Subject: Robot vacuum cleaner to go with our charging dock

Hello,

We make charging docks, remote controls and circuit boards for household appliances, on our own board and assembly lines. Our retail customers now want a complete set, so we need a slim, round robot vacuum cleaner to sell with the dock. We plan 300,000 a year, at a factory cost of at most 55 dollars without dock and remote.

It has to work under low furniture and between chair legs: no more than 85 mm high, 370 mm across the body and 3 kg. It should hold 0.6 litre of house dust (about 150 g), sweep at least 10 mm past its own sides along a skirting board, cross 12 mm door sills and travel at 0.25 m/s or more. It runs at 14.4 V, draws 28 W at full suction, and cleans for two hours at its lowest suction.

The dock is finished and won't change. Two sprung contacts, 80 mm apart, touch the robot's underside 45 mm behind its front edge. They give 19 V and 0.6 A. The dock sends a 38 kHz infrared beacon, and the remote uses infrared too.

Expect dry rooms at 5 to 40 °C, hard floors, short carpet, and a lot of hair. Owners must be able to empty the dust and free the brushes of hair without tools. The robot must not fall down stairs, and must stop when it is lifted. It has to pass IEC 60335-2-2. The top is what people see in the shop, so it should not scratch easily.

Our people assemble by hand with cross-head drivers. Please keep the number of different circuit boards low, because every changeover stops a line.

Regards,
Product manager, home appliances

**Design reasoning**

**What the floor asks of it**

I size the drive for the full 3 kg, or 29.4 N. Short carpet may drag at 15% of that, so each wheel pulls 2.2 N. A 12 mm sill is harder, and on it one wheel may briefly carry everything.

The energy follows from the voltage. Four lithium cells in series give 14.4 V, and at 2.5 Ah they hold 36 Wh.

**How the height comes about**

The tyres are 66 mm across, so they roll at sills instead of butting against them. With 0.9 mm of air and a 2.2 mm roof over them, they reach 69.1 mm. A deck right above that would end the top plate at 74 mm, but the bin under it would hold only 0.53 litre. Bin, deck and rim therefore stand 8 mm higher: the deck's underside is at 77.3 mm, and the top plate ends at 82 mm.

A laser scanner would map rooms better. Its turret adds about 20 mm, which makes 102 mm and breaks the 85 mm limit, and it also strains the cost. Wheel encoders and infrared pairs steer the robot instead.

Since wheels and bin set the height, the cells can stack two by two in a block of 37 × 70 × 37 mm, with the main board above it. A flat row would be 74 mm long, but less than 66 mm lie free between the caster's well and the roller head's forks. The body would have to grow for no gain.

From nose to tail lie the caster, battery, roller head and dust bin. The bin slides out at the rear, right behind the roller. A bin that lifts out of the top would fit under 85 mm, but it needs a lid and hinge and cuts up the top plate.

**Wheels on swinging arms**

Rigid wheels would hang in the air once the belly, 10 mm up, rests on a 12 mm sill. So each wheel sits on an arm 52.8 mm long that swings down 30.5°, which gives 26 mm of drop. A spring of about 13 N on a 28 mm horn presses the tyre down with 13 × 28 / 52.8 = 6.9 N. That is less than the wheel's share of the weight, so on flat floor the arm rests on its upper stop and the ride height is fixed.

A motor in line with the wheel would need 31 mm inboard of the tyre, which starts 100 mm from the middle. The roller's gearcase reaches to about 93 mm there. Even a 370 mm body gives only 21 mm more per side, and 24 are missing. The motor therefore lies on the arm's pivot, ahead of the head, and the gears run along the arm.

The cost aim picks brushed can motors and moulded gears over brushless drives. Three stages give 4 × 3.85 × 3.5 = 53.8:1, so 4,600 rpm becomes 85 rpm, or 0.29 m/s. Carpet needs 2.2 N × 33 mm = 0.07 N m per wheel, against 0.15 rated. At a 12 mm sill the edge lies 25.5 mm ahead of the axle, so 13 N on a wheel needs 0.33 N m, against 0.5 at peak. The last gear pair then carries 34 N on its teeth, about 34 / (5 × 0.7 × 0.3) = 32 MPa, which acetal on PA6 bears for short moments, as moist PA6 yields at about 45 MPa.

With all 29.4 N on one tyre, the inner axle bush takes 38 N. On 4 × 4 mm of sintered bronze that is 2.4 MPa.

**Roller head, duct and fan**

The roller is 40 mm across and 150 mm long, with three rubber flaps and three rows of bristles. Their ends lead, so dirt moves toward the middle. The duct opens there and to its right.

A fixed head would take weight off the wheels on carpet. This one floats 4° about pivots 45 mm ahead of the roller, which raises its rear by 76 × sin 4° = 5.3 mm. The pivots lie at the height of the duct's opening, so the opening moves almost straight up and its foam seal slides instead of gaping.

The motor turns the roller at 1,200 rpm through 8:1. I assume 1.5 N of drag at the tips, or 0.03 N m, against 0.035 rated.

The fan is a bought 15 W brushless blower inside the bin, behind the filter. In the chassis it would need a second air joint that opens each time the bin comes out. Instead, two sprung bronze leaves carry its current to brass clips on the bin.

**Skirting boards, walls and stairs**

Two side brushes of 75 mm radius stand 104 mm from the centre line and turn at 165 rpm through 21.8:1. Three tufts that drag 0.1 N each need 0.023 N m; the drive is rated at 0.025, which is close, so the drag must be measured, and the tufts thinned if it is higher.

The front half of the rim is a bumper with 3.5 mm of travel. A spring strip returns it, and two light barriers sense it. Seven infrared pairs look out through its window.

Three cliff sensors look down from the rim. The front one is 37 mm ahead of the caster's contact when driving forward. From 0.29 m/s at 0.3 g the robot stops in 15 mm, which leaves 22 mm, or about 75 ms, to react. When it is lifted, each arm trips a switch in its last 6° of drop.

**Plastics and tools for 300,000 a year**

At this volume injection moulding is cheapest for the housings, and most are ABS. Main walls are 2.2 mm with 0.6° of draft, and many inside corners have 0.8 to 1.1 mm of radius. Slides form what the draw can't, such as louvres, sensor ports, the duct's port and bearing holes.

Meshing plastic gears alternate between acetal and PA6, because unlike plastics wear less on each other. Windows are infrared-passing polycarbonate. Tyres and flaps are TPE, moulded onto their carriers. Contacts are stamped, and the drive wheels' axles cold headed. The top plate is 3 mm toughened glass, which resists scratches but weighs 518 g.

**Five boards and their leads**

One sensor board serves ten places: three cliff sensors and seven obstacle sensors. With the main, key, encoder and beacon boards that makes five kinds.

Looms run to sockets along the main board's edges, with slack at the arms and bumper. The top shell's leads lie in service loops, so they are plugged in before it closes. There are no hoses. The charger sits in the robot and takes the dock's 19 V through two nickel-plated pads.

**Building and opening it**

Speaker, light barriers, brush drives, roller head and main board drop into the open chassis. Cliff sensors, caster and wheel arms go in from below. Then come bumper, bin and top shell, which eight screws hold from below. The bin is drawn back while the shell is lowered, since the free contact leaves reach into its place. Battery, roller, guard and side brushes go in last.

The owner opens two latches to lift out the roller, pulls the side brushes off, and presses one button for the bin. The battery lies behind two screws.

**Check against the brief**

- Height: met, 82.4 mm of 85 with the button's play.
- Width: met, 329 mm of 370 across and 332 mm long with the bumper out.
- Mass: to be weighed, as the estimate is only 8% under 3 kg; 2 mm glass would save 0.17 kg. Top 0.80, chassis 0.38, bin 0.38, wheels 0.32, head 0.25, battery 0.20, bumper 0.15, brushes 0.11 and the rest 0.16 make 2.75 kg.
- Dust: not shown yet. Beside the fan and filter, about 108 cm² × 6.0 cm makes 0.65 litre, of which the sloping floor and screw wells take some 0.03. That leaves 0.62 litre, so close to 0.6 that a filled bin must confirm it. Raising bin, deck and rim by another 2 mm would add 0.02 litre.
- Sweep past the sides: met, 104 + 75 − 165 = 14 mm against 10.
- Speed: met, 0.29 m/s against 0.25.
- Sill: to be tested. The torque is there while both wheels share the weight; one wheel under all 29.4 N would need 0.75 N m, more than the drive's peak, but only a jolt loads it so. The weight lies about midway between the wheels, so one that climbs alone lifts half of it, and 14.7 N × 25.5 mm makes 0.37 N m, against 0.5. From a standstill the tyre would need a friction of 1.2 at the edge, so lugs and speed must help. The caster's wheel has a radius of only 11 mm, so its fork's sloping underside must slide up the sill first. A square edge catches fully in a gap twice as wide as the lugs are high, or 2 × 1.7 = 3.4 mm. With 36 lugs the gaps would be only 1.7 mm, and staggered rows would close even those. So 24 lugs run straight across each tyre, and their gaps are 2π × 33 / 24 − 4.1 = 4.5 mm. If they still slip, the lugs must be deeper or the tyres larger.
- Voltage: met. The 28 W are to be tested: the motors' ratings add up to 15 + 8 + 2 × 3 + 2 × 1 = 31 W, so the fan must be throttled if the measured draw exceeds 28 W.
- Two hours: not shown. 36 Wh / 16 W = 2.25 h takes new cells and an assumed 16 W. That draw must be measured, and cells of more capacity fitted if worn ones fall short. At 28 W it is 77 minutes.
- Dock: met in plan. The pads are 80 mm apart and centred 46 mm behind the front edge. They lie 14.5 mm above the floor, and whether the dock's contacts reach them is to be tested; if not, the pads must sit lower. Receivers for beacon and remote are fitted.
- Emptying and hair without tools: met.
- Carpet, 5 to 40 °C, stairs, lifting and IEC 60335-2-2: to be tested.
- Scratches: met on the glass, at a fifth of the mass. The plastic strip, button and edge ring scratch more easily.
- Few boards, cross-head screws: met.
- Cost: not costed; a priced parts list must be held against the 55 dollars before release. Brushed motors, moulded gears, no scanner and one shared sensor board serve it.

One weak spot remains at the caster. With only 6 mm of trail it swivels reliably only while its stem is greased, so a life test must show that the grease lasts, or the trail must grow. Hair is kept from each drive wheel's axle only by a plain lip on the hub; if hair gets past, a felt washer like the roller's must be added.

design.py (build123d, millimetres) builds the pieces and their assembly, and ends with product, the parts list, where each made piece names the folder of its shop programs. Its other words: bodies: what moves as one, the first standing still; joins: how the copies of a body hold; joints: a tree, each at 0 in the pose drawn; after: joints that move first; stops: copies that meet at the end of a range; couples: gears, screws, belts and cables; followers: pushed along until they touch; rolls: how it runs on the floor; springs: their two ends; cables: drawn only; order: each copy with the way it comes from, and how far; show: about six seconds of the product at work; along: threaded on before the wire is fixed; bends: pressed aside as the other moves; limbs: a latch, tab or flap that bends as part of its piece; yearly: how many are made in a year; spec: the ratings, loads, sizes and flows of such a product; drives: what moves each axis; tools: tool points with their payload. Part 1 of 4:

FILE: design.py
"""Slim round robot vacuum cleaner. The nose points to -x and the bin to +x; -y is the robot's left."""
import functools
import math

from build123d import *


# Mouldings
WALL = 2.2
RIB = 1.3
COVE, THIN_COVE = WALL / 2, 0.8                 # inside corners have a radius of half the wall
DRAFT = 0.6
LEAN = math.tan(math.radians(DRAFT))
SHUT_OFF, BLADE_OFF = 5, 3                      # hidden edges along which the parting line climbs lean by this much, and those of slender catches
SHUT_LEAN = math.tan(math.radians(SHUT_OFF))
RELIEF = 0.5                                    # room for a gate's vestige
SIDES = (-1, 1)                                 # left, right
UP, DOWN, FRONT, REAR = (0, 0, 1), (0, 0, -1), (-1, 0, 0), (1, 0, 0)
PILOT, CLEAR, BOSS = 2.3, 3.2, 6.2              # for 2.9 thread-forming screws
SMALL_PILOT, SMALL_CLEAR, SMALL_BOSS = 1.75, 2.4, 4.8   # for 2.2 thread-forming screws

# Body
BODY_R, HEIGHT = 163.5, 82
BELLY, UNDER = 10, 8                            # floor clearance; level at which the pockets' steel starts
REAR_FLAT_R, RIM_Z = 136, 21.5
NOSE_FLAT_R, NOSE_R, NOSE_Z = 110, 148.8, 19.5
CHASSIS_Z, LEDGE_R, STEP_X = 26.4, 154.2, 19
DECK_Z, PLATE_Z = 77.3, 79                      # 3 mm of glass on the deck
TAPE_T, GLASS_ROOM = 0.2, 1                     # the glass' soft bed, and the gap round it
LAP_Z, LAP_T, LAP_END_X = 22.3, 1.1, 113.5      # the side wall laps over the chassis' rim
PLATE_R, RING_R, SHOULDER_Z = 155.5, 159.7, 80.5
SKIRT_R, SKIRT_Z, SKIRT_SIDE_Z = 154.6, 52, 29.6        # inner wall behind the bumper
EDGE_X, SLANT = 21.5, 0.2                       # front edge of the side wall, and its slope
WELLS = [(-118, 60, 9), (-36, 65, 10), (28.5, 143, 12), (87, 116, 12)]   # shell screws: x, y, bore
WELL_Z, WELL_CLEAR = 30, 3.6                    # ISO 273 coarse
POST_D, POST_SOCKETS = 7, (8, 7.3, 8, 8)        # the pair of sockets nearest the middle locates the shell, and the others leave its posts free
REBATE_Z = 15                                   # level of the hatch and cover seats
LABEL = (-43, -14, 31)
DASH_Z, DASH_PITCH, DASH_ROWS, DASH_H, DASH_DEPTH = 63, 4, 7, 2.2, 0.6
DASH_FIRST, DASH_LAST, DASH_STEP, DASH_SHIFT = 81.7, 48.4, 11.3, 0.3     # degrees from the tail
DASH_LONG, DASH_SHORT, DASH_GAP = 5.5, 3.0, 1.4
BAY_X, BAY_HALF, BAY_WIDE, BAY_TOP = 48.7, 101, 103.8, 75.3
BAY_KNEE, BAY_FLARE = 93, 0.71                  # where the bay's sides turn outward, and their slope
RAMP_X, RAMP_L, RAMP_H = 86, 12, 3              # lead-ins of the bay's rails and of the bin's ledges
GRID_PITCH = 22                                 # ribs over the bay

# Top
BUTTON_X, BUTTON_D, BEZEL_D, STRIP_W = -37.5, 37.5, 44, 38
LAMPS_X, STRIP_PEG_X = (-129, -102, -79), -70
KEY_Y, KEY_H, KEY_TRAVEL, KEY_PLAY = 10, 4.3, 0.3, 0.4
RECEIVER_X = -90.5                              # the remote's receiver looks up through the lamp strip
KEY_BOARD = (-135, -8, 15)
KEY_BOARD_Z, THIN_BOARD = 71.5, 1.2
KEY_BOARD_SCREWS = (-116, -63, -12.5)

# Bumper: concentric with the body when it is pushed home
BUMP = 3.5
BUMPER_Z, BUMPER_IN_R, BUMPER_END_X = 26.6, 160, 16.4
WINDOW_Z, WINDOW_R, WINDOW_END_X, WINDOW_SLANT = (35.5, 62), 161.4, -8.3, 0.14
RUB_Z, RUB_T = (28.3, 34.4), 1.2
SKID_Z, SKID_IN_R, SKID_STOP = 21.8, 149.5, 165  # the lower strip
SKID_SCREW_R, SKID_SCREWS, LUGS = 158.2, (92, 118, 143, 168), (92, 118, 168)
GUIDE = (-14, 4, 151.4, 155)                    # peg of the lower strip in the ledge's notch: x, length, y, y
EYES, BEACONS = (102, 131, 158, 180, 202, 229, 258), (169, 191)          # bearings of the infrared pairs and of the dock's two receivers
EYE_R, EYE_Z, EYE_RIB_R = 155.2, 48, 157.6      # back of their boards, their level, and the ribs under them
EYE_BOARD, EYE_HOOD, HOOD_WALL = (22, 7), (24.2, 7.3, 4.6), 1.1
EYE_CELL, PAIR_X = 4.1, 6.8                     # half the hood's middle cell; lamp and receiver from its middle
VANE_Y, VANE_TIP, BARRIER_X, BARRIER_Z = 83.7, -123.5, -127, 31.7
BARRIER_L, BARRIER_EAR = 11, (8, 10.5)
BARRIER_PLAY = 0.15                             # to the two ribs that keep it from turning on its screw
LEAF_T, LEAF_X, LEAF_Z, LEAF_SCREW = 0.4, -149.3, 45.5, (-141.5, 5.5)
LEAF_ROOT, LEAF_TIP, LEAF_W, LEAF_DROP = 13, (-153.9, 48.5), 5, 8.5

# Underside
CLIFF_R, CLIFFS = 153.8, ((105, 1), (180, -1), (255, -1))                # bearing, side of the screw ear
CLIFF_SIZE, CLIFF_Z, CLIFF_EAR = (30, 9.7), 17, 19
CLIFF_SLOT = (8, 4.6, 1.4)                      # in the ledge; it passes the loom's three-pin JST GH plug
PAD_AT, PAD_SIZE, PAD_T, PAD_TAB = (-122, 40), (17, 19), 0.3, 4
CASTER_X, CASTER_WELL_R, CASTER_ROOF, CASTER_TOP = -123, 22.5, 38, 50
CASTER_R, CASTER_W, TRAIL, FORK_R = 11, 16, 6, 21
BATTERY_X, BATTERY_SIZE, BATTERY_ROOF = -75.5, (37, 70, 37), 50.4        # four 18650 cells
LEAD_Y = 40.8                                   # the battery's lead and its socket under the main board
LEAD_AT, LEAD_LOOP = (-66.5, 42), (-58.4, 16.5)  # x, z: it leaves the pack and hangs in a loop, so it is plugged in with the pack out of the bay
HATCH_SCREW, HATCH_REAR, HATCH_HALF, HATCH_TAB_Y = (-99, 24.5), -53.5, 48.5, 25
SPEAKER_AT, SPEAKER_D, SPEAKER_Z, SPEAKER_EAR = (55, -133), 28, 23, 17.5
BOARD_Z, BOARD_T, BOARD_SCREWS = 55.5, 1.6, ((-62, 41), (-133, 17))      # main board
BOARD_PROP = (-89, 41)

# Gears: module, teeth, profile shift
PINION = (0.5, 12, 0.3)
FIRST_WHEEL, FIRST_PINION = (0.5, 48, -0.3), (0.6, 13, 0.25)
SECOND_WHEEL, SECOND_PINION = (0.6, 50, -0.25), (0.7, 12, 0.3)
AXLE_GEAR = (0.7, 42, -0.3)
IDLER, ROLLER_GEAR = (0.6, 36, -0.25), (0.6, 26, 0.25)
BRUSH_WHEEL, BRUSH_PINION, SPINDLE_GEAR = (0.5, 60, -0.3), (0.5, 11, 0.35), (0.5, 48, -0.35)
BACKLASH = 0.07
GEAR_ROOM, END_PLAY, PIN_D, PIN_L = 10.1, 0.2, 2, 14
SHAFT_D, BUSH_D, BUSH_L, BUSH_SEAT = 4, 7, 4, 6.945
PINION_L, PINION_GRIP, PIN_SEAT = 4, 0.02, PIN_D - 0.03


def centres(a, b):
    return a[0] * (a[1] + b[1]) / 2


def polar(r, angle, about=(0, 0)):
    return about[0] + r * math.cos(math.radians(angle)), about[1] + r * math.sin(math.radians(angle))


# Drive wheels
TYRE_R, TYRE_W, TYRE_Y, HUB_R, LUG_COUNT, LUG_H = 33, 18, 100, 29, 24, 1.7
AXLE = (3, TYRE_R)
STAGE_1 = centres(PINION, FIRST_WHEEL)
STAGE_2 = STAGE_1 + centres(FIRST_PINION, SECOND_WHEEL)
ARM_L = STAGE_2 + centres(SECOND_PINION, AXLE_GEAR)
ARM_Y, ARM_TILT, ARM_DROP, ARM_R = 119, 2.5, 30.5, 17.9
PIVOT = polar(ARM_L, 180 - ARM_TILT, AXLE)
ARM_FLOOR, LID_T = 1.6, 1.8
ARM_W = ARM_FLOOR + GEAR_ROOM
ARM_SCREWS, ARM_LUG_R = ((23, 14.8), (43.4, 16)), 3.1
SLEEVE_R, JOURNAL_R, JOURNAL_Y = 14.5, 13.8, (107.8, 110.8)
TRUNNION_Y = ARM_Y + ARM_W + LID_T - 0.7        # a bush, screwed into a seat in the arm's lid, turns in the well's outer wall
KNURL_D = 3.6                                   # shaft ends under their knurls, which stand 0.15 higher and still pass the bushes
ARM_ROOF = PIVOT[1] - ARM_SCREWS[1][0] * math.sin(math.radians(ARM_TILT)) + ARM_SCREWS[1][1] * math.cos(math.radians(ARM_TILT)) + ARM_LUG_R
HORN_L, HORN_HALF, SPRING_Y, POST_X, SPRING_D, SPRING_WIRE = 28, 5, 126, 19.5, 6.4, 0.8
SPRING_Z = PIVOT[1] + HORN_L
WHEEL_MOTOR, WHEEL_MOTOR_SCREW = (24.4, 30.8, 2, 6.4), 8.5               # 370 size: can, length, shaft, pilot
TERMINAL_R, MAGNET_T, MOTOR_TAP = 9.2, 3.4, 4
COLLAR_D = 7.5                                  # of the screws that keep the springs' hooks
COVER_SCREWS = ((-66, 90), (-31.5, 79))
TIP_SCREW, TIP_Z, TIP_HEAD_Z = (-64, 130), 23, 21    # the small screw at the cover's outer tip, the seat there, and the level under its head
DROP_SWITCH = (-43.4, 107.5)                    # face and middle of the wheel-drop switch, which looks forward
TRIP_R, TRIP_LEAD, TRIP_D, TRIP_Y = 23.5, 30, 3, 113.5      # a peg ahead of the horn presses its lever over the arm's last 6 degrees
SWITCH_Z = ARM_ROOF + WALL + 2.9

# Side brushes
BRUSH_AT, BRUSH_R, BRUSH_ANGLE = (-90, 104), 75, 217
BRUSH_Z, BRUSH_RAKE = 7.8, 8                    # the tufts' axes meet on the spindle at this height, and slope to the floor
DOME_Z, DOME_FLAT_R, DOME_R, DOME_SHIFT = BELLY, 13, 26, 8.3
DISH_D, DISH_Z, DISH_LIP = 22, DOME_Z + 2, (13.8, DOME_Z + 0.8)          # the recess in each dome, and the lip round its spindle
BRUSH_STAGE = centres(BRUSH_PINION, SPINDLE_GEAR)
BRUSH_MOTOR_X = BRUSH_STAGE + centres(PINION, BRUSH_WHEEL)
BRUSH_CASE_Z, BRUSH_LID_Z, BRUSH_EAR = (20.5, 30.6), 33, (24, 19.5)
BRUSH_MOTOR, BRUSH_MOTOR_SCREW = (32, 19.5, 2, 6.4), 8.5                 # 500 size
SPINDLE_SQUARE, SPINDLE_Z, SPINDLE_COLLAR = 6, (6.5, 13.3), 5.5
SPINDLE_NECK, NECK_Z = 4.6, (10.5, 12.3)        # the groove over the square, in which the brush's barbs catch

# Roller head
ROLLER, ROLLER_R, ROLLER_HALF, CORE_R, ROWS = (15, 20), 20, 75, 10, 3
ROW_HALF, ROW_TUFTS, ROW_KEYS, CORE_HOLE = ROLLER_HALF - 3, 20, 6, 3     # holes in the core for the tufts and for the flaps' keys
CHEVRON = -70                                   # the rows' ends lead as the underside sweeps rearward, so dirt runs to the middle
HEAD_X, HEAD_Y, HEAD_Z, HOOD_Z = (-9.2, 46), (-93, 78), 12.6, 44.2
HEAD_PIVOT, HEAD_PIVOTS_Y, HEAD_FLOAT, HEAD_PIN_D, CAP_SCREW_X = (-30, 36), (-45, 25), 4, 4.4, -38.5      # level with the duct's seal, which then only slides
CAP_Z = HEAD_PIVOT[1] + HEAD_PIN_D / 2 + 0.1
PORT_Y, PORT_Z, DUCT_Z = (-7, 53), (30, 46), 52
HEAD_SPRING_AT, HEAD_SPRING = (36, sum(PORT_Y) / 2), (8, 0.6, DECK_Z - DUCT_Z)      # on the duct's roof; outer diameter, wire, fitted length
GUARD_Z, GUARD_Y, GUARD_REAR, MOUTH = 5, (-93.5, 82), 47, (-2.2, 33.4, 76.5)
GUARD_SCREW_X, GUARD_SCREWS = 39, (-66, -22.5, 22.5, 66)
HOOKS_Y, HOOK_W, CATCH_Z, HOOK_PLAY = (-68, 55), 10, 18.2, 0.5
LATCH_Y, LATCH_W, LATCH_TAB, LATCH_BARB, LATCH_SILL, LATCH_TOP = 44, 22, 14, 3.5, 14.2, 25.4
DRIVE_BEARINGS = (110, 175, 122)                # from the roller to the idler, on to the first gear, on to the motor
IDLER_AT = polar(centres(IDLER, ROLLER_GEAR), DRIVE_BEARINGS[0], ROLLER)
COMPOUND_AT = polar(centres(FIRST_PINION, IDLER), DRIVE_BEARINGS[1], IDLER_AT)
ROLLER_MOTOR_AT = polar(STAGE_1, DRIVE_BEARINGS[2], COMPOUND_AT)
ROLLER_MOTOR, ROLLER_MOTOR_SCREW, ROLLER_MOTOR_TURN = (27.7, 37.8, 2.3, 10), 8, 35     # 385 size
DRIVE_FLOOR, DRIVE_SCREWS, DRIVE_EARS = 3.2, ((23, 32.5), (-1, 21), (1, 56.5)), ((22, 49), (-13, 21))
DRIVE_SQUARE, DRIVE_HUB_D = 6, 11

# Bin
BIN_GAP, BIN_SEAM, BIN_TOP, BIN_FACE_X, BIN_OUT, FILTER_OUT = 0.5, 46.5, 74.8, 52.8, 130, 72
BIN_X = BAY_X + BIN_GAP
LOUVRES_Z, LOUVRE_H, LOUVRE_ANGLES = (29.4, 34.1, 38.8, 43.5, 52.4, 57.3, 62.2), 2.8, (-41.8, -24)
BIN_SCREWS, BIN_SCREW_SEAT = ((147.5, 42.5), (110, 105)), 2
GRIP_X, GRIP_HALF, GRIP_STEP_Y, GRIP_Z, PLUG_X = 139, 29.5, 21, 20.5, 151
RELEASE_HALF, RELEASE_Z, RELEASE_TRAVEL, RELEASE_X = 17.7, (39.5, 60), 3.5, 141
HOOK_HALF, HOOK_X, HOOK_Z = 5, 146, 77        # the catch under the deck
BIN_PLAY = 0.3                                  # between the catch and the deck's rib behind it
DOOR_HINGE, DOOR_HALF, DOOR_LEFT, DOOR_T, GROOVE = (55, 13.5), 86, -64, 2, (62, 17)
KNUCKLE_Y, KNUCKLE_W, DOOR_LATCH_Y, DOOR_CATCH_X = 58, 14, 20, 65
BIN_MOUTH_Y, BIN_MOUTH_Z = (-33.4, 80), (22, 60)
MOUTH_FLARE = 1.5                               # the mouth's sides lean by this much from the seam, over 3 degrees
FILTER_X, FILTER_Y, FILTER_T, FAN_WALL_X = (59, 121), -32.3, 20, 116
FILTER_ENTRY_X, FILTER_TAB, FILTER_KEY = 56, (7.5, 16), 2.2              # start of its rails; its pull tab; the rib that keys it
LIP_H, LIP_T = 2, 1                             # the step in the bin's seam
FAN_AT, FAN_R, FAN_Z, FAN_EAR, FAN_EAR_Z = (85.5, -67), 29, (35, 57), 24.5, 42
FAN_OUTLET = (-90, -74, 39, 53)
CONTACTS_Y, CONTACT_W, CONTACT_T, CONTACT_SCREW = (-72, -81), 5, 0.3, (38, 61.5)
CONTACT_KNEE, CONTACT_NOSE = (BAY_X + 0.4, 58), (BIN_FACE_X + BIN_PLAY - 0.4, 41)    # x, z of the bay's leaves; the nose is drawn into the bin's contact by the bin's play
CONTACT_FREE = 12                               # their preload: the knee is formed so many degrees further toward the bin than it sits


# ---------------------------------------------------------------- features
def rect(x0, x1, y0, y1, r=0):
    return [(x0, y0, r), (x1, y0, r), (x1, y1, r), (x0, y1, r)]


def about(x, y, length, width, r=0):
    return rect(x - length / 2, x + length / 2, y - width / 2, y + width / 2, r)


def sided(points, side):
    return [(p[0], side * p[1], *p[2:]) for p in points]


def both(points):
    return [p for side in SIDES for p in sided(points, side)]


def whole(half):
    """A closed outline from its +y half."""
    return [*half, *sided(half, -1)[::-1]]


def grown(points, grow):
    """Corners (x, y, radius) of an outline that is moved outward by grow."""
    spots, out = [Vector(*p[:2]) for p in points], []
    hand = math.copysign(1, sum(a.cross(b).Z for a, b in zip(spots, spots[1:] + spots[:1])))
    for k, p in enumerate(spots):
        a, b = (p - spots[k - 1]).normalized(), (spots[(k + 1) % len(spots)] - p).normalized()
        q = p + Vector((a + b).Y, -(a + b).X) * (hand * grow / (1 + a.dot(b)))
        r = points[k][2] if len(points[k]) > 2 else 0
        out.append((q.X, q.Y, r and max(r + grow * math.copysign(1, hand * a.cross(b).Z), 0.2)))
    return out


def outline(points, z=0.0, grow=0.0):
    """A wire of lines and corner radii at height z."""
    corners = grown(points, grow)
    spots, ends, edges = [Vector(x, y, z) for x, y, _ in corners], [], []
    for k, p in enumerate(spots):
        a, b, r = (spots[k - 1] - p).normalized(), (spots[(k + 1) % len(spots)] - p).normalized(), corners[k][2]
        half = math.radians(a.get_angle(b)) / 2
        ends.append((p + a * (r / math.tan(half)), p + (a + b).normalized() * (r / math.sin(half) - r), p + b * (r / math.tan(half))) if r else (p, None, p))
    for k, (start, middle, end) in enumerate(ends):
        if middle is not None:
            edges.append(Edge.make_three_point_arc(start, middle, end))
        if (ends[(k + 1) % len(ends)][0] - end).length > 1e-5:
            edges.append(Edge.make_line(end, ends[(k + 1) % len(ends)][0]))
    return Wire(edges)


def sketch(points, z=0.0, grow=0.0):
    return Face(outline(points, z, grow))


def wrapped(circles):
    """Corners of the outline that wraps the circles (x, y, r), given anticlockwise."""
    ways = [math.atan2(b[1] - a[1], b[0] - a[0]) - math.acos((a[2] - b[2]) / math.dist(a[:2], b[:2])) for a, b in zip(circles, circles[1:] + circles[:1])]
    out = []
    for k, (x, y, r) in enumerate(circles):
        turn = (ways[k] - ways[k - 1]) % math.tau
        count = math.ceil(turn / 2)
        out += [(*polar(r / math.cos(turn / count / 2), math.degrees(ways[k - 1] + turn * (i + 0.5) / count), (x, y)), r) for i in range(count)]
    return out


def rounded(solid, way, r):
    """The solid, with a radius round the end that points that way."""
    return solid.fillet(r, solid.faces().sort_by(Axis((0, 0, 0), way))[-1].edges())


def inside_corners(part):
    """The sharp edges in which two faces of a part close in on each other."""
    sides, found = {}, ShapeList()
    for face in part.faces():
        for edge in face.edges():
            sides.setdefault(edge, []).append(face)
    for edge, faces in sides.items():
        at = edge.position_at(0.5)
        a, b = faces[0].normal_at(at), faces[-1].normal_at(at)
        if a.dot(b) < 0.7 and faces[-1].distance_to(at + (a - b * a.dot(b)) * 0.05) < 0.01:
            found.append(edge)
    return found


def block(points, z0, z1, grow=0.0, draft=DRAFT):
    """A drafted extrusion: the outline at z0, narrowing toward z1."""
    if not draft:
        return Solid.extrude(sketch(points, z0, grow), (0, 0, z1 - z0))
    return Solid.make_loft([outline(points, z0, grow), outline(points, z1, grow - abs(z1 - z0) * math.tan(math.radians(draft)))], ruled=True)


def peg(at, d, z0, z1, draft=DRAFT):
    """A drafted boss or core pin: d across at z0, narrowing toward z1."""
    plane, h = Plane((at[0], at[1], z0), x_dir=(1, 0, 0), z_dir=(0, 0, math.copysign(1, z1 - z0))), abs(z1 - z0)
    return Solid.make_cone(d / 2, d / 2 - h * math.tan(math.radians(draft)), h, plane) if draft else Solid.make_cylinder(d / 2, h, plane)


def hole(at, d, z0, z1):
    return peg(at, d, z0, z1, 0)


def pilot(at, d, mouth, floor):
    """A drafted screw pilot, d across at half its depth."""
    return peg(at, d + abs(floor - mouth) * LEAN, mouth, floor)


def press_seat(at, d, mouth, floor, tight=0.08):
    """A seat for a shaft of d: a tapered lead-in, then tight."""
    return hole(at, d - tight, mouth, floor) + peg(at, d + 0.02, mouth, floor)


def block_x(points, x0, x1, **more):
    return Plane.YZ * block(points, x0, x1, **more)


def block_y(points, y0, y1, **more):
    return Plane.XZ * block(points, -y0, -y1, **more)


def peg_y(at, d, y0, y1, draft=DRAFT):
    return Plane.XZ * peg(at, d, -y0, -y1, draft)


def pilot_y(at, d, mouth, floor):
    return Plane.XZ * pilot(at, d, -mouth, -floor)


def slab(x0, x1, y0, y1, z0, z1):
    return block(rect(x0, x1, y0, y1), z0, z1, draft=0)


def section(points, inset=0.0):
    """A sketch (r, z) to revolve about z; what lies on the axis stays there."""
    return Plane.XZ * sketch([(p[0] and q[0], *q[1:]) for p, q in zip(points, grown(points, -inset))])


def turned(points, inset=0.0):
    return Solid.revolve(section(points, inset), 360, Axis.Z)


def bent(points, t, r):
    """The section of a strip t thick, bent at the inside radius r along a centre line."""
    spots, sides = [Vector(*p) for p in points], ([], [])
    for k, p in enumerate(spots):
        a = (p - spots[k - 1] if k else spots[1] - p).normalized()
        b = (spots[k + 1] - p).normalized() if k + 1 < len(spots) else a
        for side, way in zip(sides, SIDES):
            q = p + Vector((a + b).Y, -(a + b).X) * (way * t / 2 / (1 + a.dot(b)))
            side.append((q.X, q.Y, (r + t * (way * a.cross(b).Z > 0)) * (0 < k < len(spots) - 1)))
    return sides[0] + sides[1][::-1]


def teeth(gear, z=0.0):
    """The sketch of a 20 degree involute gear, with a tooth on +x."""
    module, count, shift = gear
    pitch, pressure = module * count / 2, math.radians(20)
    root, tip, base = pitch - module * (1.25 - shift), pitch + module * (1 + shift), pitch * math.cos(pressure)

    def half(r):
        at = math.acos(min(base / r, 1))
        return math.degrees((math.pi / 2 + 2 * shift * math.tan(pressure) - BACKLASH / module) / count + math.tan(pressure) - pressure - math.tan(at) + at)

    edges = []
    for k in range(count):
        up, down = ([Vector(*polar(r, 360 * k / count + way * half(r)), z) for r in (root, (root + tip) / 2, tip)] for way in SIDES)
        edges += [Edge.make_three_point_arc(*up), Edge.make_line(up[2], down[2]), Edge.make_three_point_arc(*down[::-1]),
                  Edge.make_line(down[0], Vector(*polar(root, 360 * (k + 1) / count - half(root)), z))]
    return Face(Wire(edges))


def root_r(gear):
    return gear[0] * (gear[1] / 2 - 1.25 + gear[2])


def tip_r(gear):
    return gear[0] * (gear[1] / 2 + 1 + gear[2])


def spot(origin, z_dir=(0, 0, 1), x_dir=None):
    return Plane(origin, x_dir=x_dir or ((0, 1, 0) if abs(z_dir[0]) > 0.9 else (1, 0, 0)), z_dir=z_dir).location


def ahead(x, z, slope=SLANT):
    """All that lies ahead of a plane through x at height z, which leans forward as it rises."""
    return block_y([(-200, 0), (x + slope * z, 0), (x - slope * (90 - z), 90), (-200, 90)], -200, 200, draft=0)


# ---------------------------------------------------------------- chassis
DOME_AT = polar(-DOME_SHIFT, math.degrees(math.atan2(BRUSH_AT[1], BRUSH_AT[0])), BRUSH_AT)
HATCH = whole([(HATCH_REAR, HATCH_HALF, 1), (-96.5, HATCH_HALF, 1), (-104.5, 28, 3), (-104, 19, 2), (-97.5, 8, 3)])
BATTERY_BAY = about(BATTERY_X, 0, BATTERY_SIZE[0] + 2, 90, 3)
TYRE_WELL = rect(-27, AXLE[0] + TYRE_R + 1.6, TYRE_Y - 1.7, TYRE_Y + TYRE_W + 1.9, 3)
ARM_WELL = [(-65.5, TYRE_Y - 1.7), (-22, TYRE_Y - 1.7), (-22, 117), (22.6, 117), (22.6, 136.5, 8), (-41.5, 136.5), (-43, 133.4), (-61.4, 133.4), (-61.4, 127), (-65.5, 125.7)]
MOTOR_WELL = rect(PIVOT[0] - 13.1, PIVOT[0] + 13.1, 79.5, 101, 1.6)
COVER_SEAT = rect(-70.5, -27, 73.5, 96, 4)
WELL_MOUTH = [(-68, 125), (-39, 125), (-39, 136.5), (-53, 136.5), (-55.7, 140), (-68, 140)]
HEAD_OPENING = [(HEAD_X[0] - 1.1, GUARD_Y[0] - 0.7), (BAY_X + 2, GUARD_Y[0] - 0.7), (BAY_X + 2, GUARD_Y[1] + 0.7), (28, GUARD_Y[1] + 0.7), (28, 94), (2, 94), (2, GUARD_Y[1] + 0.7), (HEAD_X[0] - 1.1, GUARD_Y[1] + 0.7)]


def bay(half, front=BAY_X):
    """The bin's bay in plan."""
    flare = BAY_HALF + 32 * BAY_FLARE
    return whole([(front, half), (BAY_KNEE + (half - BAY_HALF) / BAY_FLARE, half), (BAY_KNEE + 32, flare), (175, flare)])


@functools.cache
def belly(inset, top):
    """The chassis' outer body up to top: a shallow cone at the nose, a wide one at the tail, and the side brushes' domes."""
    rise, lid, cove = (top + inset - CHASSIS_Z) * LEAN, top + inset, inset and COVE + inset
    with BuildPart() as body:
        revolve(section([(0, BELLY), (REAR_FLAT_R, BELLY), (BODY_R - (CHASSIS_Z - RIM_Z) * LEAN, RIM_Z, cove), (BODY_R + rise, lid), (0, lid)], inset), Axis.Z)
        add(ahead(STEP_X + inset, CHASSIS_Z, 2 * LEAN), mode=Mode.SUBTRACT)
        revolve(section([(0, BELLY), (NOSE_FLAT_R, BELLY), (NOSE_R - (CHASSIS_Z - NOSE_Z) * LEAN, NOSE_Z, cove), (NOSE_R + rise, lid), (0, lid)], inset), Axis.Z)
        for side in SIDES:
            rings = [(BRUSH_AT, DOME_FLAT_R - 0.6 * inset, DOME_Z + inset), (DOME_AT, DOME_R - inset - 0.15, 17 + 0.6 * inset), (DOME_AT, DOME_R - inset + rise, top)]
            loft([Face(Wire.make_circle(r, Plane((at[0], side * at[1], z), x_dir=(-0.6, side * 0.8, 0), z_dir=(0, 0, 1)))) for at, r, z in rings], ruled=True)
    return body.part


def pockets(wall):
    """The wells and bays that open downward, with that much wall round and over them. The deep ones have a radius under their roof."""
    def well(plan, roof, coved=True):
        pocket = block(plan, UNDER, roof + wall, wall)
        return rounded(pocket, UP, COVE + wall) if coved else pocket

    wells = [well(BATTERY_BAY, BATTERY_ROOF), well(HATCH, REBATE_Z, False), rounded(peg((CASTER_X, 0), 2 * (CASTER_WELL_R + wall), UNDER, CASTER_ROOF + wall), UP, COVE + wall)]
    for side in SIDES:
        wells += [well(sided(TYRE_WELL, side), 2 * TYRE_R + 0.9), well(sided(ARM_WELL, side), ARM_ROOF, wall == 0), well(sided(MOTOR_WELL, side), ARM_ROOF - 4, wall == 0),
                  well(sided(COVER_SEAT, side), REBATE_Z, False), well(sided(WELL_MOUTH, side), TIP_Z, False)]
    bin_bay = block(bay(BAY_HALF), UNDER, CHASSIS_Z + (wall == 0), wall)
    return [*wells, bin_bay - ahead(BAY_X + 0.4, BELLY, -SHUT_LEAN) if wall else bin_bay,       # the rails' front ends lean back
            *(peg((x, y), d + 2 * wall, UNDER, WELL_Z + wall) for x, y, d in both(WELLS))]


def cliff_place(bearing, ear):
    """x runs along the sensor toward its screw ear."""
    return Location((*polar(CLIFF_R, bearing), 0), bearing + 90 * ear)


def pad_place(side):
    """On the nose cone; z points into the chassis."""
    x, y = PAD_AT[0], side * PAD_AT[1]
    r, slope = math.hypot(x, y), (NOSE_Z - BELLY) / (NOSE_R - NOSE_FLAT_R)
    up = Vector(-slope * x / r, -slope * y / r, 1).normalized()
    return spot((x, y, BELLY + (r - NOSE_FLAT_R) * slope), tuple(up), (up.Z, 0, -up.X))


def brush_place(side):
    """x runs from the spindle to the motor."""
    return Location((BRUSH_AT[0], side * BRUSH_AT[1], 0), -90 * side)


def hatch_slots():
    return [block(rect(HATCH_REAR - 0.5, HATCH_REAR + 4, y - 5.3, y + 5.3), BELLY + WALL, REBATE_Z + WALL + 1, draft=-DRAFT) for y in (-HATCH_TAB_Y, HATCH_TAB_Y)]


def trunnion_bore(side):
    """The arm's outer bearing, closed all round."""
    return peg_y(PIVOT, BUSH_D + 0.2, side * (TRUNNION_Y + 1), side * (TRUNNION_Y + BUSH_L), 0)


def rail_ramps():
    """The rear ends of the rails fall away, so that a bin that is offered low climbs on."""
    front, rear, half = RAMP_X - RAMP_L / RAMP_H, RAMP_X + RAMP_L, BAY_WIDE + 0.2
    ramp = block_y([(front, CHASSIS_Z + 1), (rear, CHASSIS_Z - RAMP_H), (rear + 1, CHASSIS_Z - RAMP_H), (rear + 1, CHASSIS_Z + 1)], -BODY_R, BODY_R, draft=0)
    return ramp & block(rect(front, rear, -half, half), CHASSIS_Z - RAMP_H, CHASSIS_Z + 1, draft=-SHUT_OFF)


def lap_ends():
    """The bevel that ends the rim's lip at each side of the bay, behind the side wall."""
    return block(rect(LAP_END_X, 180, -130, 130), LAP_Z, CHASSIS_Z + 1, draft=-SHUT_OFF)


def lap(gap=0.0):
    """The rebate in the chassis' rim."""
    return turned([(BODY_R - LAP_T - gap, LAP_Z), (BODY_R + 20, LAP_Z), (BODY_R + 21, CHASSIS_Z + 1), (BODY_R - LAP_T - gap - 0.06, CHASSIS_Z + 1)])


def chassis_posts():
    """Screw bosses: place, diameter, foot, top, pilot and its depth."""
    floor, roof = BELLY + 1, CASTER_ROOF + 1
    small = [*((at, BATTERY_ROOF - 1.5, BOARD_Z, 5.6) for at in both([BOARD_SCREWS[0], BOARD_PROP])),
             *((at, roof, BOARD_Z, 13) for at in both([BOARD_SCREWS[1]])), *((at, roof, LEAF_Z, 6.6) for at in both([LEAF_SCREW])),
             *((at, floor, BARRIER_Z - 0.8, 11) for at in both([(BARRIER_X + BARRIER_EAR[0], VANE_Y - BARRIER_EAR[1])])),
             *(((CAP_SCREW_X, y), floor, CAP_Z, 12) for y in HEAD_PIVOTS_Y),
             *(((SPEAKER_AT[0] + way * SPEAKER_EAR, SPEAKER_AT[1]), floor, SPEAKER_Z, 6.5) for way in SIDES)]
    large = [((BRUSH_AT[0] + way * BRUSH_EAR[1], side * (BRUSH_AT[1] - BRUSH_EAR[0])), floor, BRUSH_CASE_Z[1] - 2, 10) for side in SIDES for way in SIDES]
    large += [(at, ARM_ROOF + 1, SPRING_Z - 0.8, 0) for at in both([(POST_X, SPRING_Y)])]
    return [(at, SMALL_BOSS, foot, top, SMALL_PILOT, deep) for at, foot, top, deep in small] + [(at, BOSS - 0.3, foot, top, PILOT, deep) for at, foot, top, deep in large]


def cover_screws():
    return both([HATCH_SCREW, *COVER_SCREWS])


@functools.cache
def make_chassis():
    floor, ledge, top = BELLY + 1, CHASSIS_Z - WALL, ARM_ROOF + WALL
    with BuildPart() as room:
        add([belly(WALL / 2, CHASSIS_Z), hole((0, 0), 2 * (BODY_R - 3), ledge + 1, HEIGHT)])
    with BuildPart() as wells:
        add(pockets(WALL))
        add(room.part, mode=Mode.INTERSECT)
    with BuildPart() as inside:
        add([peg(at, d, z1, z0, -DRAFT) if z0 != BATTERY_ROOF - 1.5 else hole(at, d, z0, z1) for at, d, z0, z1, _, _ in chassis_posts()])
        add([peg(at, BOSS, REBATE_Z + 1, REBATE_Z + 9.5) for at in cover_screws()])
        add([peg(at, SMALL_BOSS + 0.4, TIP_Z + 1, TIP_Z + 7) for at in both([TIP_SCREW])])
        x, y = COVER_SCREWS[1]                  # this boss is webbed to the motor's well
        add([block(sided(rect(x - 5, x, y - 2, y + BOSS / 2 + 0.2), side), REBATE_Z + 1, REBATE_Z + 9.5) for side in SIDES])
        add([peg(at, 11, WELL_Z + 1, WELL_Z + WALL + 1.5) for at in both(WELLS)])             # sockets for the shell's posts
        add([peg(at, 14.6, DOME_Z + 1.5, 16.5) for at in both([BRUSH_AT])])                     # pilots for the brush drives
        add([peg(at, DISH_D + 3.6, DOME_Z + 1.5, DISH_Z + 1.8) for at in both([BRUSH_AT])])
        add(peg((CASTER_X, 0), 8.6, CASTER_ROOF + 1, CASTER_TOP))
        add(peg(SPEAKER_AT, SPEAKER_D + 0.6, floor, SPEAKER_Z))
        add([block(about(HEAD_PIVOT[0], y, 9, 9), floor, CAP_Z) - block(about(HEAD_PIVOT[0], y, 5, 5), CAP_Z, floor) for y in HEAD_PIVOTS_Y])
        add([block(rect(CAP_SCREW_X, HEAD_PIVOT[0] - 3, y - 1.4, y + 1.4), floor, CAP_Z) for y in HEAD_PIVOTS_Y])
        roof = CASTER_ROOF + WALL               # gussets carry a knock on the caster into its well
        gusset = block_y([(3, roof - 1), (17, roof - 1), (17, roof + 0.5), (3, CASTER_TOP - 2)], -1, 1, draft=0) & block(about(10, 0, 20, 1.7), roof - 1, CASTER_TOP)
        add([Pos(CASTER_X, 0) * Rot(0, 0, 90 * k) * gusset for k in range(4)])
        add([block(rect(41, 46, *span), floor, HEAD_Z) for span in ((-99.5, -93), (81, 87))])   # the head rests on these
        ribs = [about(-44, 0, RIB, 124), *both_ribs(rect(-52, -13, 5, 5 + RIB)), *both_ribs(rect(-52, -13, 53, 53 + RIB)),
                *both_ribs(rect(-147, -97, 27, 27 + RIB)), *both_ribs(rect(76, 76 + RIB, 102, 146))]
        add([block(rib, floor, 22) for rib in ribs])
        mouth, back = BARRIER_X - BARRIER_PLAY, BARRIER_X + BARRIER_L + BARRIER_PLAY      # each light barrier lies between two ribs
        keys = [*both_ribs(rect(mouth - RIB, mouth, VANE_Y - 6, VANE_Y - 2.7)), *both_ribs(rect(back, back + RIB, VANE_Y + 2, VANE_Y + 6))]
        add([block(key, BARRIER_Z, floor, draft=-DRAFT) for key in keys])
        add(room.part, mode=Mode.INTERSECT)
    with BuildPart() as chassis:
        with BuildPart():                       # the ledge on which the bumper slides
            add(hole((0, 0), 2 * LEDGE_R, ledge, CHASSIS_Z))
            add([cliff_place(*c) * block(rect(-CLIFF_SIZE[0] / 2, CLIFF_EAR + 3, -CLIFF_SIZE[1] / 2, CLIFF_SIZE[1] / 2, 3), ledge, CHASSIS_Z, draft=0) for c in CLIFFS])
            add([block(sided(rect(GUIDE[0] - BUMP, GUIDE[0] + GUIDE[1], GUIDE[2] - 0.4, 160), side), ledge, CHASSIS_Z, draft=0) for side in SIDES], mode=Mode.SUBTRACT)
        add(belly(0, CHASSIS_Z))
        add(belly(WALL, CHASSIS_Z), mode=Mode.SUBTRACT)
        add(wells.part)
        feet = [block(plan, UNDER, REBATE_Z + WALL + 0.1, WALL + 0.1) for plan in (BATTERY_BAY, *both_ribs(TYRE_WELL), *both_ribs(MOTOR_WELL))]      # of the tall wells
        fillet([edge for edge in inside_corners(chassis.part) if edge.bounding_box().size.Z < 0.1 and any(foot.is_inside(edge @ 0.5) for foot in feet)], COVE)
        add(inside.part)
        add([cliff_place(*c) * peg((CLIFF_EAR, 0), SMALL_BOSS, ledge + 1, ledge + 6.5) for c in CLIFFS])
        add(pockets(0), mode=Mode.SUBTRACT)
        add(block(HEAD_OPENING, UNDER, REBATE_Z, draft=0), mode=Mode.SUBTRACT)
        end, wall = BATTERY_SIZE[1] / 2 + 0.4, BATTERY_SIZE[0] / 2 + 2     # ribs at the battery's ends
        add([block(sided(rect(BATTERY_X + way * (wall - 8), BATTERY_X + way * wall, end, end + 1.6), side), BATTERY_ROOF + 1, 24) for side in SIDES for way in SIDES])
        for side in SIDES:                      # what carries each wheel module
            with BuildPart():
                add(block(sided(rect(-66, PIVOT[0] + JOURNAL_R + 2.5, JOURNAL_Y[0] + 0.2, JOURNAL_Y[1] - 0.2), side), ARM_ROOF + 1, PIVOT[1]))
                add(peg_y(PIVOT, 2 * JOURNAL_R + 0.3, side * 100, side * ARM_Y, 0), mode=Mode.SUBTRACT)
            add([peg((POST_X, side * SPRING_Y), 4.4, top, SPRING_Z + 0.8), *(hole((DROP_SWITCH[0] + 4.9, side * (DROP_SWITCH[1] + d)), 1.85, top - 1, top + 3) for d in (-3.25, 3.25))])
        stop = PIVOT[0] + HORN_HALF / math.cos(math.radians(ARM_DROP)) + (top - PIVOT[1]) * math.tan(math.radians(ARM_DROP))
        trip = polar(TRIP_R, 90 + TRIP_LEAD, PIVOT)[0]
        cuts = [peg(SPEAKER_AT, SPEAKER_D - 3, SPEAKER_Z + 1, floor) & belly(WALL, CHASSIS_Z), *hatch_slots(), rail_ramps(), lap_ends()]
        for side in SIDES:
            slot = [(trip - 3, TRIP_Y - 0.8), (trip + 4, TRIP_Y - 0.8), (trip + 4, ARM_Y - 0.8), (stop, ARM_Y - 0.8), (stop, ARM_Y + 7.8), (trip + 4, ARM_Y + 7.8), (trip - 3, ARM_Y + 4)]
            cuts += [block(sided(slot, side), ARM_ROOF - 0.5, top + 1, draft=0),
                     block(sided(MOTOR_WELL, side), ARM_ROOF - 5, ARM_ROOF - 1, -1.5, 0) & slab(-70, -30, *sorted((side * 70, side * 95)), 0, HEIGHT),
                     trunnion_bore(side),
                     pilot((POST_X, side * SPRING_Y), PILOT, SPRING_Z + 1, SPRING_Z - 6.7)]
        add(cuts, mode=Mode.SUBTRACT)
        add([*(pilot(at, d, z1 + 1, z1 - deep) for at, _, _, z1, d, deep in chassis_posts() if deep),
             *(pilot(at, PILOT, REBATE_Z - 1, REBATE_Z + 8.3) for at in cover_screws()), *(pilot(at, SMALL_PILOT, TIP_Z - 1, TIP_Z + 5.5) for at in both([TIP_SCREW])),
             *(cliff_place(*c) * pilot((CLIFF_EAR, 0), SMALL_PILOT, ledge - 1, ledge + 5.3) for c in CLIFFS),
             *(cliff_place(*c) * block(about(0, 0.6 * c[1], *CLIFF_SLOT), ledge - 1, CHASSIS_Z + 1, draft=0) for c in CLIFFS),
             *(hole(at, WELL_CLEAR, WELL_Z - 1, WELL_Z + 5) for at in both(WELLS)), *(hole(at, d, WELL_Z + WALL, WELL_Z + 5) for at, d in zip(both(WELLS), 2 * POST_SOCKETS)),
             *(peg(at, 11.2, DOME_Z - 1, 17, -DRAFT) for at in both([BRUSH_AT])), *(hole(at, DISH_D, DOME_Z - 1, DISH_Z) - hole(at, *DISH_LIP, DISH_Z) for at in both([BRUSH_AT])),
             pilot((CASTER_X, 0), SHAFT_D + 0.27, CASTER_ROOF - 1, CASTER_TOP + 1),
             *(hole(polar(r, 360 * k / n, SPEAKER_AT), 2.2, UNDER, SPEAKER_Z) for r, n in ((0, 1), (5, 6), (9.5, 8)) for k in range(n)),
             *(block_y(rect(HEAD_PIVOT[0] - 2.3, HEAD_PIVOT[0] + 2.3, HEAD_PIVOT[1] - 2.3, CAP_Z + 6, 2.3), y - 5, y + 5, draft=0) for y in HEAD_PIVOTS_Y),
             block(about(BATTERY_X, LEAD_Y - 0.5, 12, 7.6, 1), BATTERY_ROOF - 1, BATTERY_ROOF + 3, draft=0), lap(0.1),
             block(rect(LABEL[0], LABEL[1], -LABEL[2], LABEL[2], 1), UNDER, BELLY + 0.3, draft=0)], mode=Mode.SUBTRACT)
        for side in SIDES:                      # seats and tab slots of the charging pads
            place = pad_place(side)
            add([place * block(about(0, 0, PAD_SIZE[0] + 4, PAD_SIZE[1] + 4, 1.5), -1, PAD_T, draft=-20), place * block(about(0, 0, PAD_TAB + 3, PAD_SIZE[1] + 1), WALL - 0.1, WALL + 1, draft=-20),
                 *(block(about(*tuple((place * Pos(0, way * (PAD_SIZE[1] / 2 + 0.1), 1.2)).position)[:2], PAD_TAB + 1.4, 1.3), UNDER, 19, draft=0) for way in SIDES)], mode=Mode.SUBTRACT)
    return chassis.part


def both_ribs(plan):
    return [sided(plan, side) for side in SIDES]


def make_battery_hatch():
    with BuildPart() as hatch:
        add(block(HATCH, BELLY, REBATE_Z - 1, -0.25))
        add(block(HATCH, BELLY + 2, REBATE_Z, -1.55, -DRAFT), mode=Mode.SUBTRACT)
        add([peg(at, 8.4, BELLY + 1, REBATE_Z) & block(HATCH, BELLY, REBATE_Z + 1, -0.4) for at in both([HATCH_SCREW])])
        add([block(rect(HATCH_REAR - 1.2, HATCH_REAR + 2.2, y - 5, y + 5), BELLY + WALL + 0.1, REBATE_Z - 1) for y in (-HATCH_TAB_Y, HATCH_TAB_Y)])
        add([cut for at in both([HATCH_SCREW]) for cut in (hole(at, 6, UNDER, BELLY + 2.8), hole(at, CLEAR, UNDER, REBATE_Z + 1))], mode=Mode.SUBTRACT)
    return hatch.part


BATTERY_PAD, PAD_FOAM_T = about(0, 0, 18, 60, 2), 2


def make_battery_pad():
    with BuildPart() as pad:
        extrude(sketch(BATTERY_PAD), PAD_FOAM_T)
    return pad.part


def make_battery():
    """Four 18650 cells in a shrink sleeve, with the protection board at one end."""
    with BuildPart() as pack:
        add(block_y(about(0, 0, BATTERY_SIZE[0], BATTERY_SIZE[2], 9.2), -BATTERY_SIZE[1] / 2, BATTERY_SIZE[1] / 2, draft=0))
    return pack.part


PAD_LEG = PAD_SIZE[1] / 2 - PAD_T / 2


def make_charging_pad(folded=True):
    """Its two tabs pass through the chassis and are folded over."""
    over, fold = WALL - 0.1 + PAD_T / 2, 2.6
    leg = [(PAD_LEG - fold, over), (PAD_LEG, over)] if folded else [(PAD_LEG, over + fold - 0.43 * 1.5 * PAD_T)]
    line = [*((-y, z) for y, z in leg), (-PAD_LEG, PAD_T / 2), (PAD_LEG, PAD_T / 2), *leg[::-1]]
    with BuildPart() as pad:
        extrude(sketch(about(0, 0, PAD_SIZE[0], PAD_SIZE[1] - 5 * PAD_T, 1)), PAD_T)
        add(block_x(bent(line, PAD_T, PAD_T), -PAD_TAB / 2, PAD_TAB / 2, draft=0))
    return pad.part


def make_cliff_lens():
    """A cup of infrared-passing plastic with a rim and two panes; it clamps the hood and its board under the ledge."""
    top, plan = CHASSIS_Z - WALL, about(0, 0, *CLIFF_SIZE, 3)
    with BuildPart() as lens:
        add([block(plan, top, CLIFF_Z + 0.4, draft=1), block(plan, CLIFF_Z + 1, CLIFF_Z, -1, 0)])
        add(block(rect(CLIFF_SIZE[0] / 2 - 2, CLIFF_EAR + 3, -3, 3, 2.5), top, top - 1.8))
        add(block(about(0, 0, *EYE_HOOD[:2]), top, top - THIN_BOARD - EYE_HOOD[2], 0.1), mode=Mode.SUBTRACT)
        add(block(about(0, 0, EYE_HOOD[0], 2), top, top - THIN_BOARD - 1.5, RELIEF + 0.1), mode=Mode.SUBTRACT)       # clears the hood's gate, either way round
        add([block(rect(way * 0.8, way * 12, -2.8, 2.8, 1), CLIFF_Z, CLIFF_Z + 0.3, draft=0) for way in SIDES], mode=Mode.SUBTRACT)
        add(hole((CLIFF_EAR, 0), SMALL_CLEAR, CLIFF_Z, top), mode=Mode.SUBTRACT)
    return lens.part


def hood_cells():
    half, end = EYE_HOOD[1] / 2 - HOOD_WALL, EYE_BOARD[0] / 2 - HOOD_WALL
    cells = [rect(-EYE_CELL, EYE_CELL, -half, half), *(rect(way * (EYE_CELL + HOOD_WALL), way * end, -half, half) for way in SIDES)]
    return [block(cell, THIN_BOARD, THIN_BOARD + EYE_HOOD[2]) for cell in cells]


def make_sensor_hood():
    """Black and opaque, from the board up to the pane: lamp and receiver look out of its end cells, and the wires' joints lie in the middle one.
    On a beacon board the middle cell shades the receiver. z = 0 is the board's back"""
    front, half, end = THIN_BOARD + EYE_HOOD[2], EYE_HOOD[1] / 2 - HOOD_WALL, EYE_BOARD[0] / 2
    with BuildPart() as shade:
        add(block(about(0, 0, *EYE_HOOD[:2]), THIN_BOARD, front))
        add([block(rect(way * (end + 0.1), way * EYE_HOOD[0] / 2, -half, half), THIN_BOARD, 0.2, draft=0) for way in SIDES])       # the board lies between these lips
        add(hood_cells(), mode=Mode.SUBTRACT)
    return shade.part

def make_speaker():
    with BuildPart() as speaker:
        revolve(section([(0, 1.6), (SPEAKER_D / 2 - 2, 0.4), (SPEAKER_D / 2 - 2, 0), (SPEAKER_D / 2, 0), (SPEAKER_D / 2, 2.4), (8, 4.5), (6.5, 4.5), (6.5, 7), (0, 7)]), Axis.Z)
        add([block(rect(way * (SPEAKER_D / 2 - 1), way * (SPEAKER_EAR + 2.6), -2.6, 2.6, 1), 0, 1.2, draft=0) for way in SIDES])
        add([hole((-10.5, way * 1.5), 2, 2, 4.4) for way in SIDES])
        with Locations((-SPEAKER_EAR, 0), (SPEAKER_EAR, 0)):
            Hole(SMALL_CLEAR / 2)
    return speaker.part


# ---------------------------------------------------------------- top
def shell_r(z):
    return BODY_R - (z - CHASSIS_Z) * LEAN


def dashes(side):
    """Three columns of long and short dashes, sunk into the side wall by a slide."""
    with BuildSketch(Plane.XZ) as pattern:
        for row in range(DASH_ROWS):
            first, second = (DASH_SHORT, DASH_LONG) if row % 2 else (DASH_LONG, DASH_SHORT)
            for column in range(3):
                start = DASH_FIRST - row * DASH_SHIFT - column * DASH_STEP
                end = DASH_LAST if column == 2 else start - first - DASH_GAP - second
                for a, b in ((start, start - first), (start - first - DASH_GAP, end)):
                    x0, x1 = polar(BODY_R, a)[0], polar(BODY_R, b)[0]
                    with Locations(((x0 + x1) / 2, DASH_Z - row * DASH_PITCH)):
                        SlotOverall(x1 - x0, DASH_H)
    with BuildPart() as cut:
        extrude(pattern.sketch, 170, dir=(0, side, 0))
        revolve(section([(0, CHASSIS_Z), (BODY_R - DASH_DEPTH, CHASSIS_Z), (shell_r(HEIGHT) - DASH_DEPTH, HEIGHT), (0, HEIGHT)]), Axis.Z, mode=Mode.SUBTRACT)
    return cut.part


def raised(point, angle=HEAD_FLOAT):
    """Where a point (x, z) of the roller head comes as the head floats up."""
    dx, dz = point[0] - HEAD_PIVOT[0], point[1] - HEAD_PIVOT[1]
    return polar(math.hypot(dx, dz), math.degrees(math.atan2(dz, dx)) + angle, HEAD_PIVOT)


def spring_pilot(root, tip):
    """The peg inside an end of the head's spring."""
    return peg(HEAD_SPRING_AT, 5.8, root, tip)


def pilot_core(mouth, floor):
    return peg(HEAD_SPRING_AT, 3, mouth, floor)


def deck_cove(r, way):
    """The corners, from the wall on, of the blend between the deck and a wall at r that faces inward (-1) or outward (1)."""
    return [(r, DECK_Z - THIN_COVE, COVE), (r + way * THIN_COVE, DECK_Z, COVE)]


def shell_bay():
    return block(bay(BAY_WIDE + 0.2), LAP_Z, BAY_TOP)


@functools.cache
def make_top_shell():
    root = DECK_Z + 1
    with BuildPart() as side_wall:
        revolve(section([(BODY_R - WALL, CHASSIS_Z), (BODY_R - LAP_T - 0.05, CHASSIS_Z), (BODY_R - LAP_T, LAP_Z + 0.1), (shell_r(LAP_Z + 0.1), LAP_Z + 0.1), (shell_r(SHOULDER_Z), SHOULDER_Z, 2.6), (RING_R + 0.2, SHOULDER_Z), (RING_R + 0.2, PLATE_Z), (RING_R - 1, PLATE_Z),
                         (RING_R - 1, DECK_Z), *deck_cove(shell_r(DECK_Z) - WALL, -1)[::-1]]), Axis.Z)
        add([ahead(EDGE_X, CHASSIS_Z), shell_bay()], mode=Mode.SUBTRACT)
        add([dashes(side) for side in SIDES], mode=Mode.SUBTRACT)
    with BuildPart() as skirt:
        revolve(section([(SKIRT_R - 1.6, SKIRT_SIDE_Z), (SKIRT_R, SKIRT_SIDE_Z), *deck_cove(SKIRT_R + 0.45, 1), (SKIRT_R + 2, DECK_Z), (SKIRT_R + 2, root),
                         (SKIRT_R - 3.6, root), (SKIRT_R - 3.6, DECK_Z), *deck_cove(SKIRT_R - 2.05, -1)[::-1]]), Axis.Z)
        add([block(rect(EDGE_X + 1, 170, -170, 170), CHASSIS_Z, HEIGHT), block(rect(-170, -20, -170, 170), CHASSIS_Z, SKIRT_Z, draft=3)], mode=Mode.SUBTRACT)
    with BuildPart() as under:                  # walls and ribs of the bin's bay
        edge = bay(BAY_WIDE + 0.2, BAY_X - 4.5)[:3]
        back = [(x + dx, y + dy) for (x, y), (dx, dy) in zip(edge[::-1], ((0, 2.1), (-0.55, 1.7), (0, 1.7)))]
        add([block(sided([*edge, *back], side), CHASSIS_Z, root, draft=-DRAFT) for side in SIDES])
        add([block(rect(BAY_X - 3.2, BAY_X - 1.5, -BAY_WIDE - 1, BAY_WIDE + 1), 59.5, root, draft=-DRAFT), slab(EDGE_X, BODY_R, -BODY_R, BODY_R, DECK_Z, root)])
        fillet(inside_corners(under.part), THIN_COVE)
        add([block(sided(rect(EDGE_X + 0.6, EDGE_X + 2.1, SKIRT_R - 3.3, BODY_R), side), SKIRT_SIDE_Z, root, draft=-DRAFT) for side in SIDES])
        add([block(about(BAY_X + 17 + k * GRID_PITCH, 0, RIB, 2 * BAY_WIDE + 1), BAY_TOP, root, draft=0) for k in range(4)])
        add([block(rect(BAY_X - 2, BODY_R, y - RIB / 2, y + RIB / 2), BAY_TOP, root, draft=0) for y in (GRID_PITCH * (k - 4.5) for k in range(10))])
        add(block(rect(HOOK_X + BIN_PLAY, HOOK_X + BIN_PLAY + 2, -GRID_PITCH / 2, GRID_PITCH / 2), BAY_TOP, root, draft=0))
        add([block(rect(34, BAY_X - 2, y - 0.8, y + 0.8), raised((HEAD_X[1] - 0.4, DUCT_Z))[1], root, draft=-DRAFT) for y in PORT_Y])       # the roller head's upper stops
        revolve(section([(0, CHASSIS_Z), (BODY_R - 1, CHASSIS_Z), (shell_r(root) - 1, root), (0, root)]), Axis.Z, mode=Mode.INTERSECT)
    with BuildPart() as shell:
        with Locations((0, 0, DECK_Z)):
            Cylinder(RING_R, PLATE_Z - DECK_Z, align=(Align.CENTER, Align.CENTER, Align.MIN))
        with BuildSketch(Plane.XY.offset(PLATE_Z)):         # the seat of the tape
            Circle(PLATE_R)
            add(keyhole(0), mode=Mode.SUBTRACT)
        extrude(amount=-TAPE_T, mode=Mode.SUBTRACT)
        add([side_wall.part, skirt.part, under.part])
        add([*(peg(at, POST_D, WELL_Z + WALL, root, -DRAFT) for at in both(WELLS)), hole((STRIP_PEG_X, 0), 5, root - 0.5, SHOULDER_Z)])
        add([peg(at, 2.2, SWITCH_Z + 3.1, root, -DRAFT) for at in both([(DROP_SWITCH[0] + 2, DROP_SWITCH[1])])])      # these keep the wheel-drop switches on their pins
        add(spring_pilot(root, DECK_Z - 3) - pilot_core(DECK_Z - 3, DECK_Z))
        keys, contacts = [(x, 0) for x in KEY_BOARD_SCREWS], [(CONTACT_SCREW[0], y) for y in CONTACTS_Y]
        add([*(peg(at, SMALL_BOSS, KEY_BOARD_Z + THIN_BOARD, root, -DRAFT) for at in keys), *(peg(at, SMALL_BOSS, CONTACT_SCREW[1], root, -DRAFT) for at in contacts)])
        add([*(pilot(at, PILOT, WELL_Z + WALL, WELL_Z + 11) for at in both(WELLS)), *(peg(at, 4.4, PLATE_Z + 1, WELL_Z + 12.5) for at in both(WELLS)),
             *(pilot(at, SMALL_PILOT, KEY_BOARD_Z, PLATE_Z + 1) for at in keys), *(pilot(at, SMALL_PILOT, CONTACT_SCREW[1], CONTACT_SCREW[1] + 7.8) for at in contacts),
             *(block(about(BAY_X - 2, y, 6, CONTACT_W + 0.4), 55, CONTACT_SCREW[1], draft=0) for y in CONTACTS_Y),
             hole((BUTTON_X, 0), BUTTON_D + 4, DECK_Z, HEIGHT), block(about(BUTTON_X, 0, 4.4, BUTTON_D + 8.6), DECK_Z, HEIGHT, draft=0),
             *(hole((x, 0), 8, DECK_Z, HEIGHT) for x in (*LAMPS_X, RECEIVER_X))], mode=Mode.SUBTRACT)
    return shell.part


def keyhole(gap):
    with BuildSketch() as plan:
        with Locations((BUTTON_X, 0)):
            Circle(BEZEL_D / 2 + gap)
            Rectangle(BODY_R, STRIP_W + 2 * gap, align=(Align.MAX, Align.CENTER))
    return plan.sketch


GLASS_R = PLATE_R + 0.1 - GLASS_ROOM


def make_top_plate():
    """Toughened glass with an arrised edge."""
    with BuildPart() as plate:
        revolve(section([(0, 0), (GLASS_R, 0), (GLASS_R, HEIGHT - PLATE_Z, 0.6), (0, HEIGHT - PLATE_Z)]), Axis.Z)
        extrude(keyhole(GLASS_ROOM + 0.1), HEIGHT - PLATE_Z, mode=Mode.SUBTRACT)
    return plate.part


TAPE_HALF, TAPE_SLOT = PLATE_R - 8, BEZEL_D / 2 + 3
PLATE_TAPE = whole([*((*polar(TAPE_HALF / math.cos(math.pi / 8), 22.5 + 45 * k), 80) for k in range(4)), (-TAPE_HALF, TAPE_SLOT, 2), (BUTTON_X + TAPE_SLOT, TAPE_SLOT, 20)])


def make_plate_tape():
    """Double-sided foam tape that beds and holds the glass."""
    with BuildPart() as tape:
        extrude(sketch(PLATE_TAPE), TAPE_T, dir=(0, 0, 1))
    return tape.part


def make_lamp_strip():
    """The milky strip over the three lamps, with the button's bezel at its end."""
    high = HEIGHT - PLATE_Z
    with BuildPart() as strip:
        extrude(keyhole(0), high - 0.3)
        Cylinder(PLATE_R, 10, mode=Mode.INTERSECT)
        add(Pos(BUTTON_X, 0) * turned([(0, 1), (BEZEL_D / 2 - 0.1, 1), (BEZEL_D / 2 - 0.1, high - 0.3), (BEZEL_D / 2 - 0.6, high), (0, high)]))
        with Locations((BUTTON_X, 0)):
            Hole(BUTTON_D / 2 + 0.4)
        add(hole((STRIP_PEG_X, 0), 5.2, 0, SHOULDER_Z - PLATE_Z + 0.1), mode=Mode.SUBTRACT)
    return strip.part


def make_edge_ring():
    with BuildPart() as ring:
        revolve(section([(PLATE_R + 0.2, 0), (RING_R, 0), (RING_R, 1.9), (RING_R - 2, 2.9, 2), (PLATE_R + 0.25, 2.9)]), Axis.Z)
    return ring.part


BUTTON_FOOT, BUTTON_FLAT_X = -KEY_PLAY - 1.2, BUTTON_D / 2 + 1      # the flat on its flange makes room for the gate's vestige


def make_button():
    """It rests on the keys by two stems; its flange has play under the bezel, and two ears key it."""
    top, foot = HEIGHT - PLATE_Z, KEY_BOARD_Z + THIN_BOARD + KEY_H - PLATE_Z
    with BuildPart() as button:
        revolve(section([(0, top), (BUTTON_D / 2, top, 0.5), (BUTTON_D / 2, -KEY_PLAY), (BUTTON_D / 2 + 1.7, -KEY_PLAY), (BUTTON_D / 2 + 1.7, BUTTON_FOOT), (BUTTON_D / 2 - 1.4, BUTTON_FOOT), (BUTTON_D / 2 - 1.4, top - 1.6), (0, top - 1.6)]), Axis.Z)
        add([block(rect(-2, 2, way * (BUTTON_D / 2), way * (BUTTON_D / 2 + 4)), BUTTON_FOOT, -KEY_PLAY, draft=0) for way in SIDES])
        add([peg((0, way * KEY_Y), 2.4, foot, top - 1, -1) for way in SIDES])
        split(bisect_by=Plane.YZ.offset(BUTTON_FLAT_X), keep=Keep.BOTTOM)
    return button.part


def make_key():
    with BuildPart() as key:
        extrude(sketch(about(0, 0, 6, 6)), KEY_H - 0.9)
        add(hole((0, 0), 3.6, 2.4 - KEY_TRAVEL, KEY_H), mode=Mode.SUBTRACT)
    return key.part


def make_key_plunger():
    with BuildPart() as plunger:
        add(hole((0, 0), 3.5, 2.4, KEY_H))
    return plunger.part
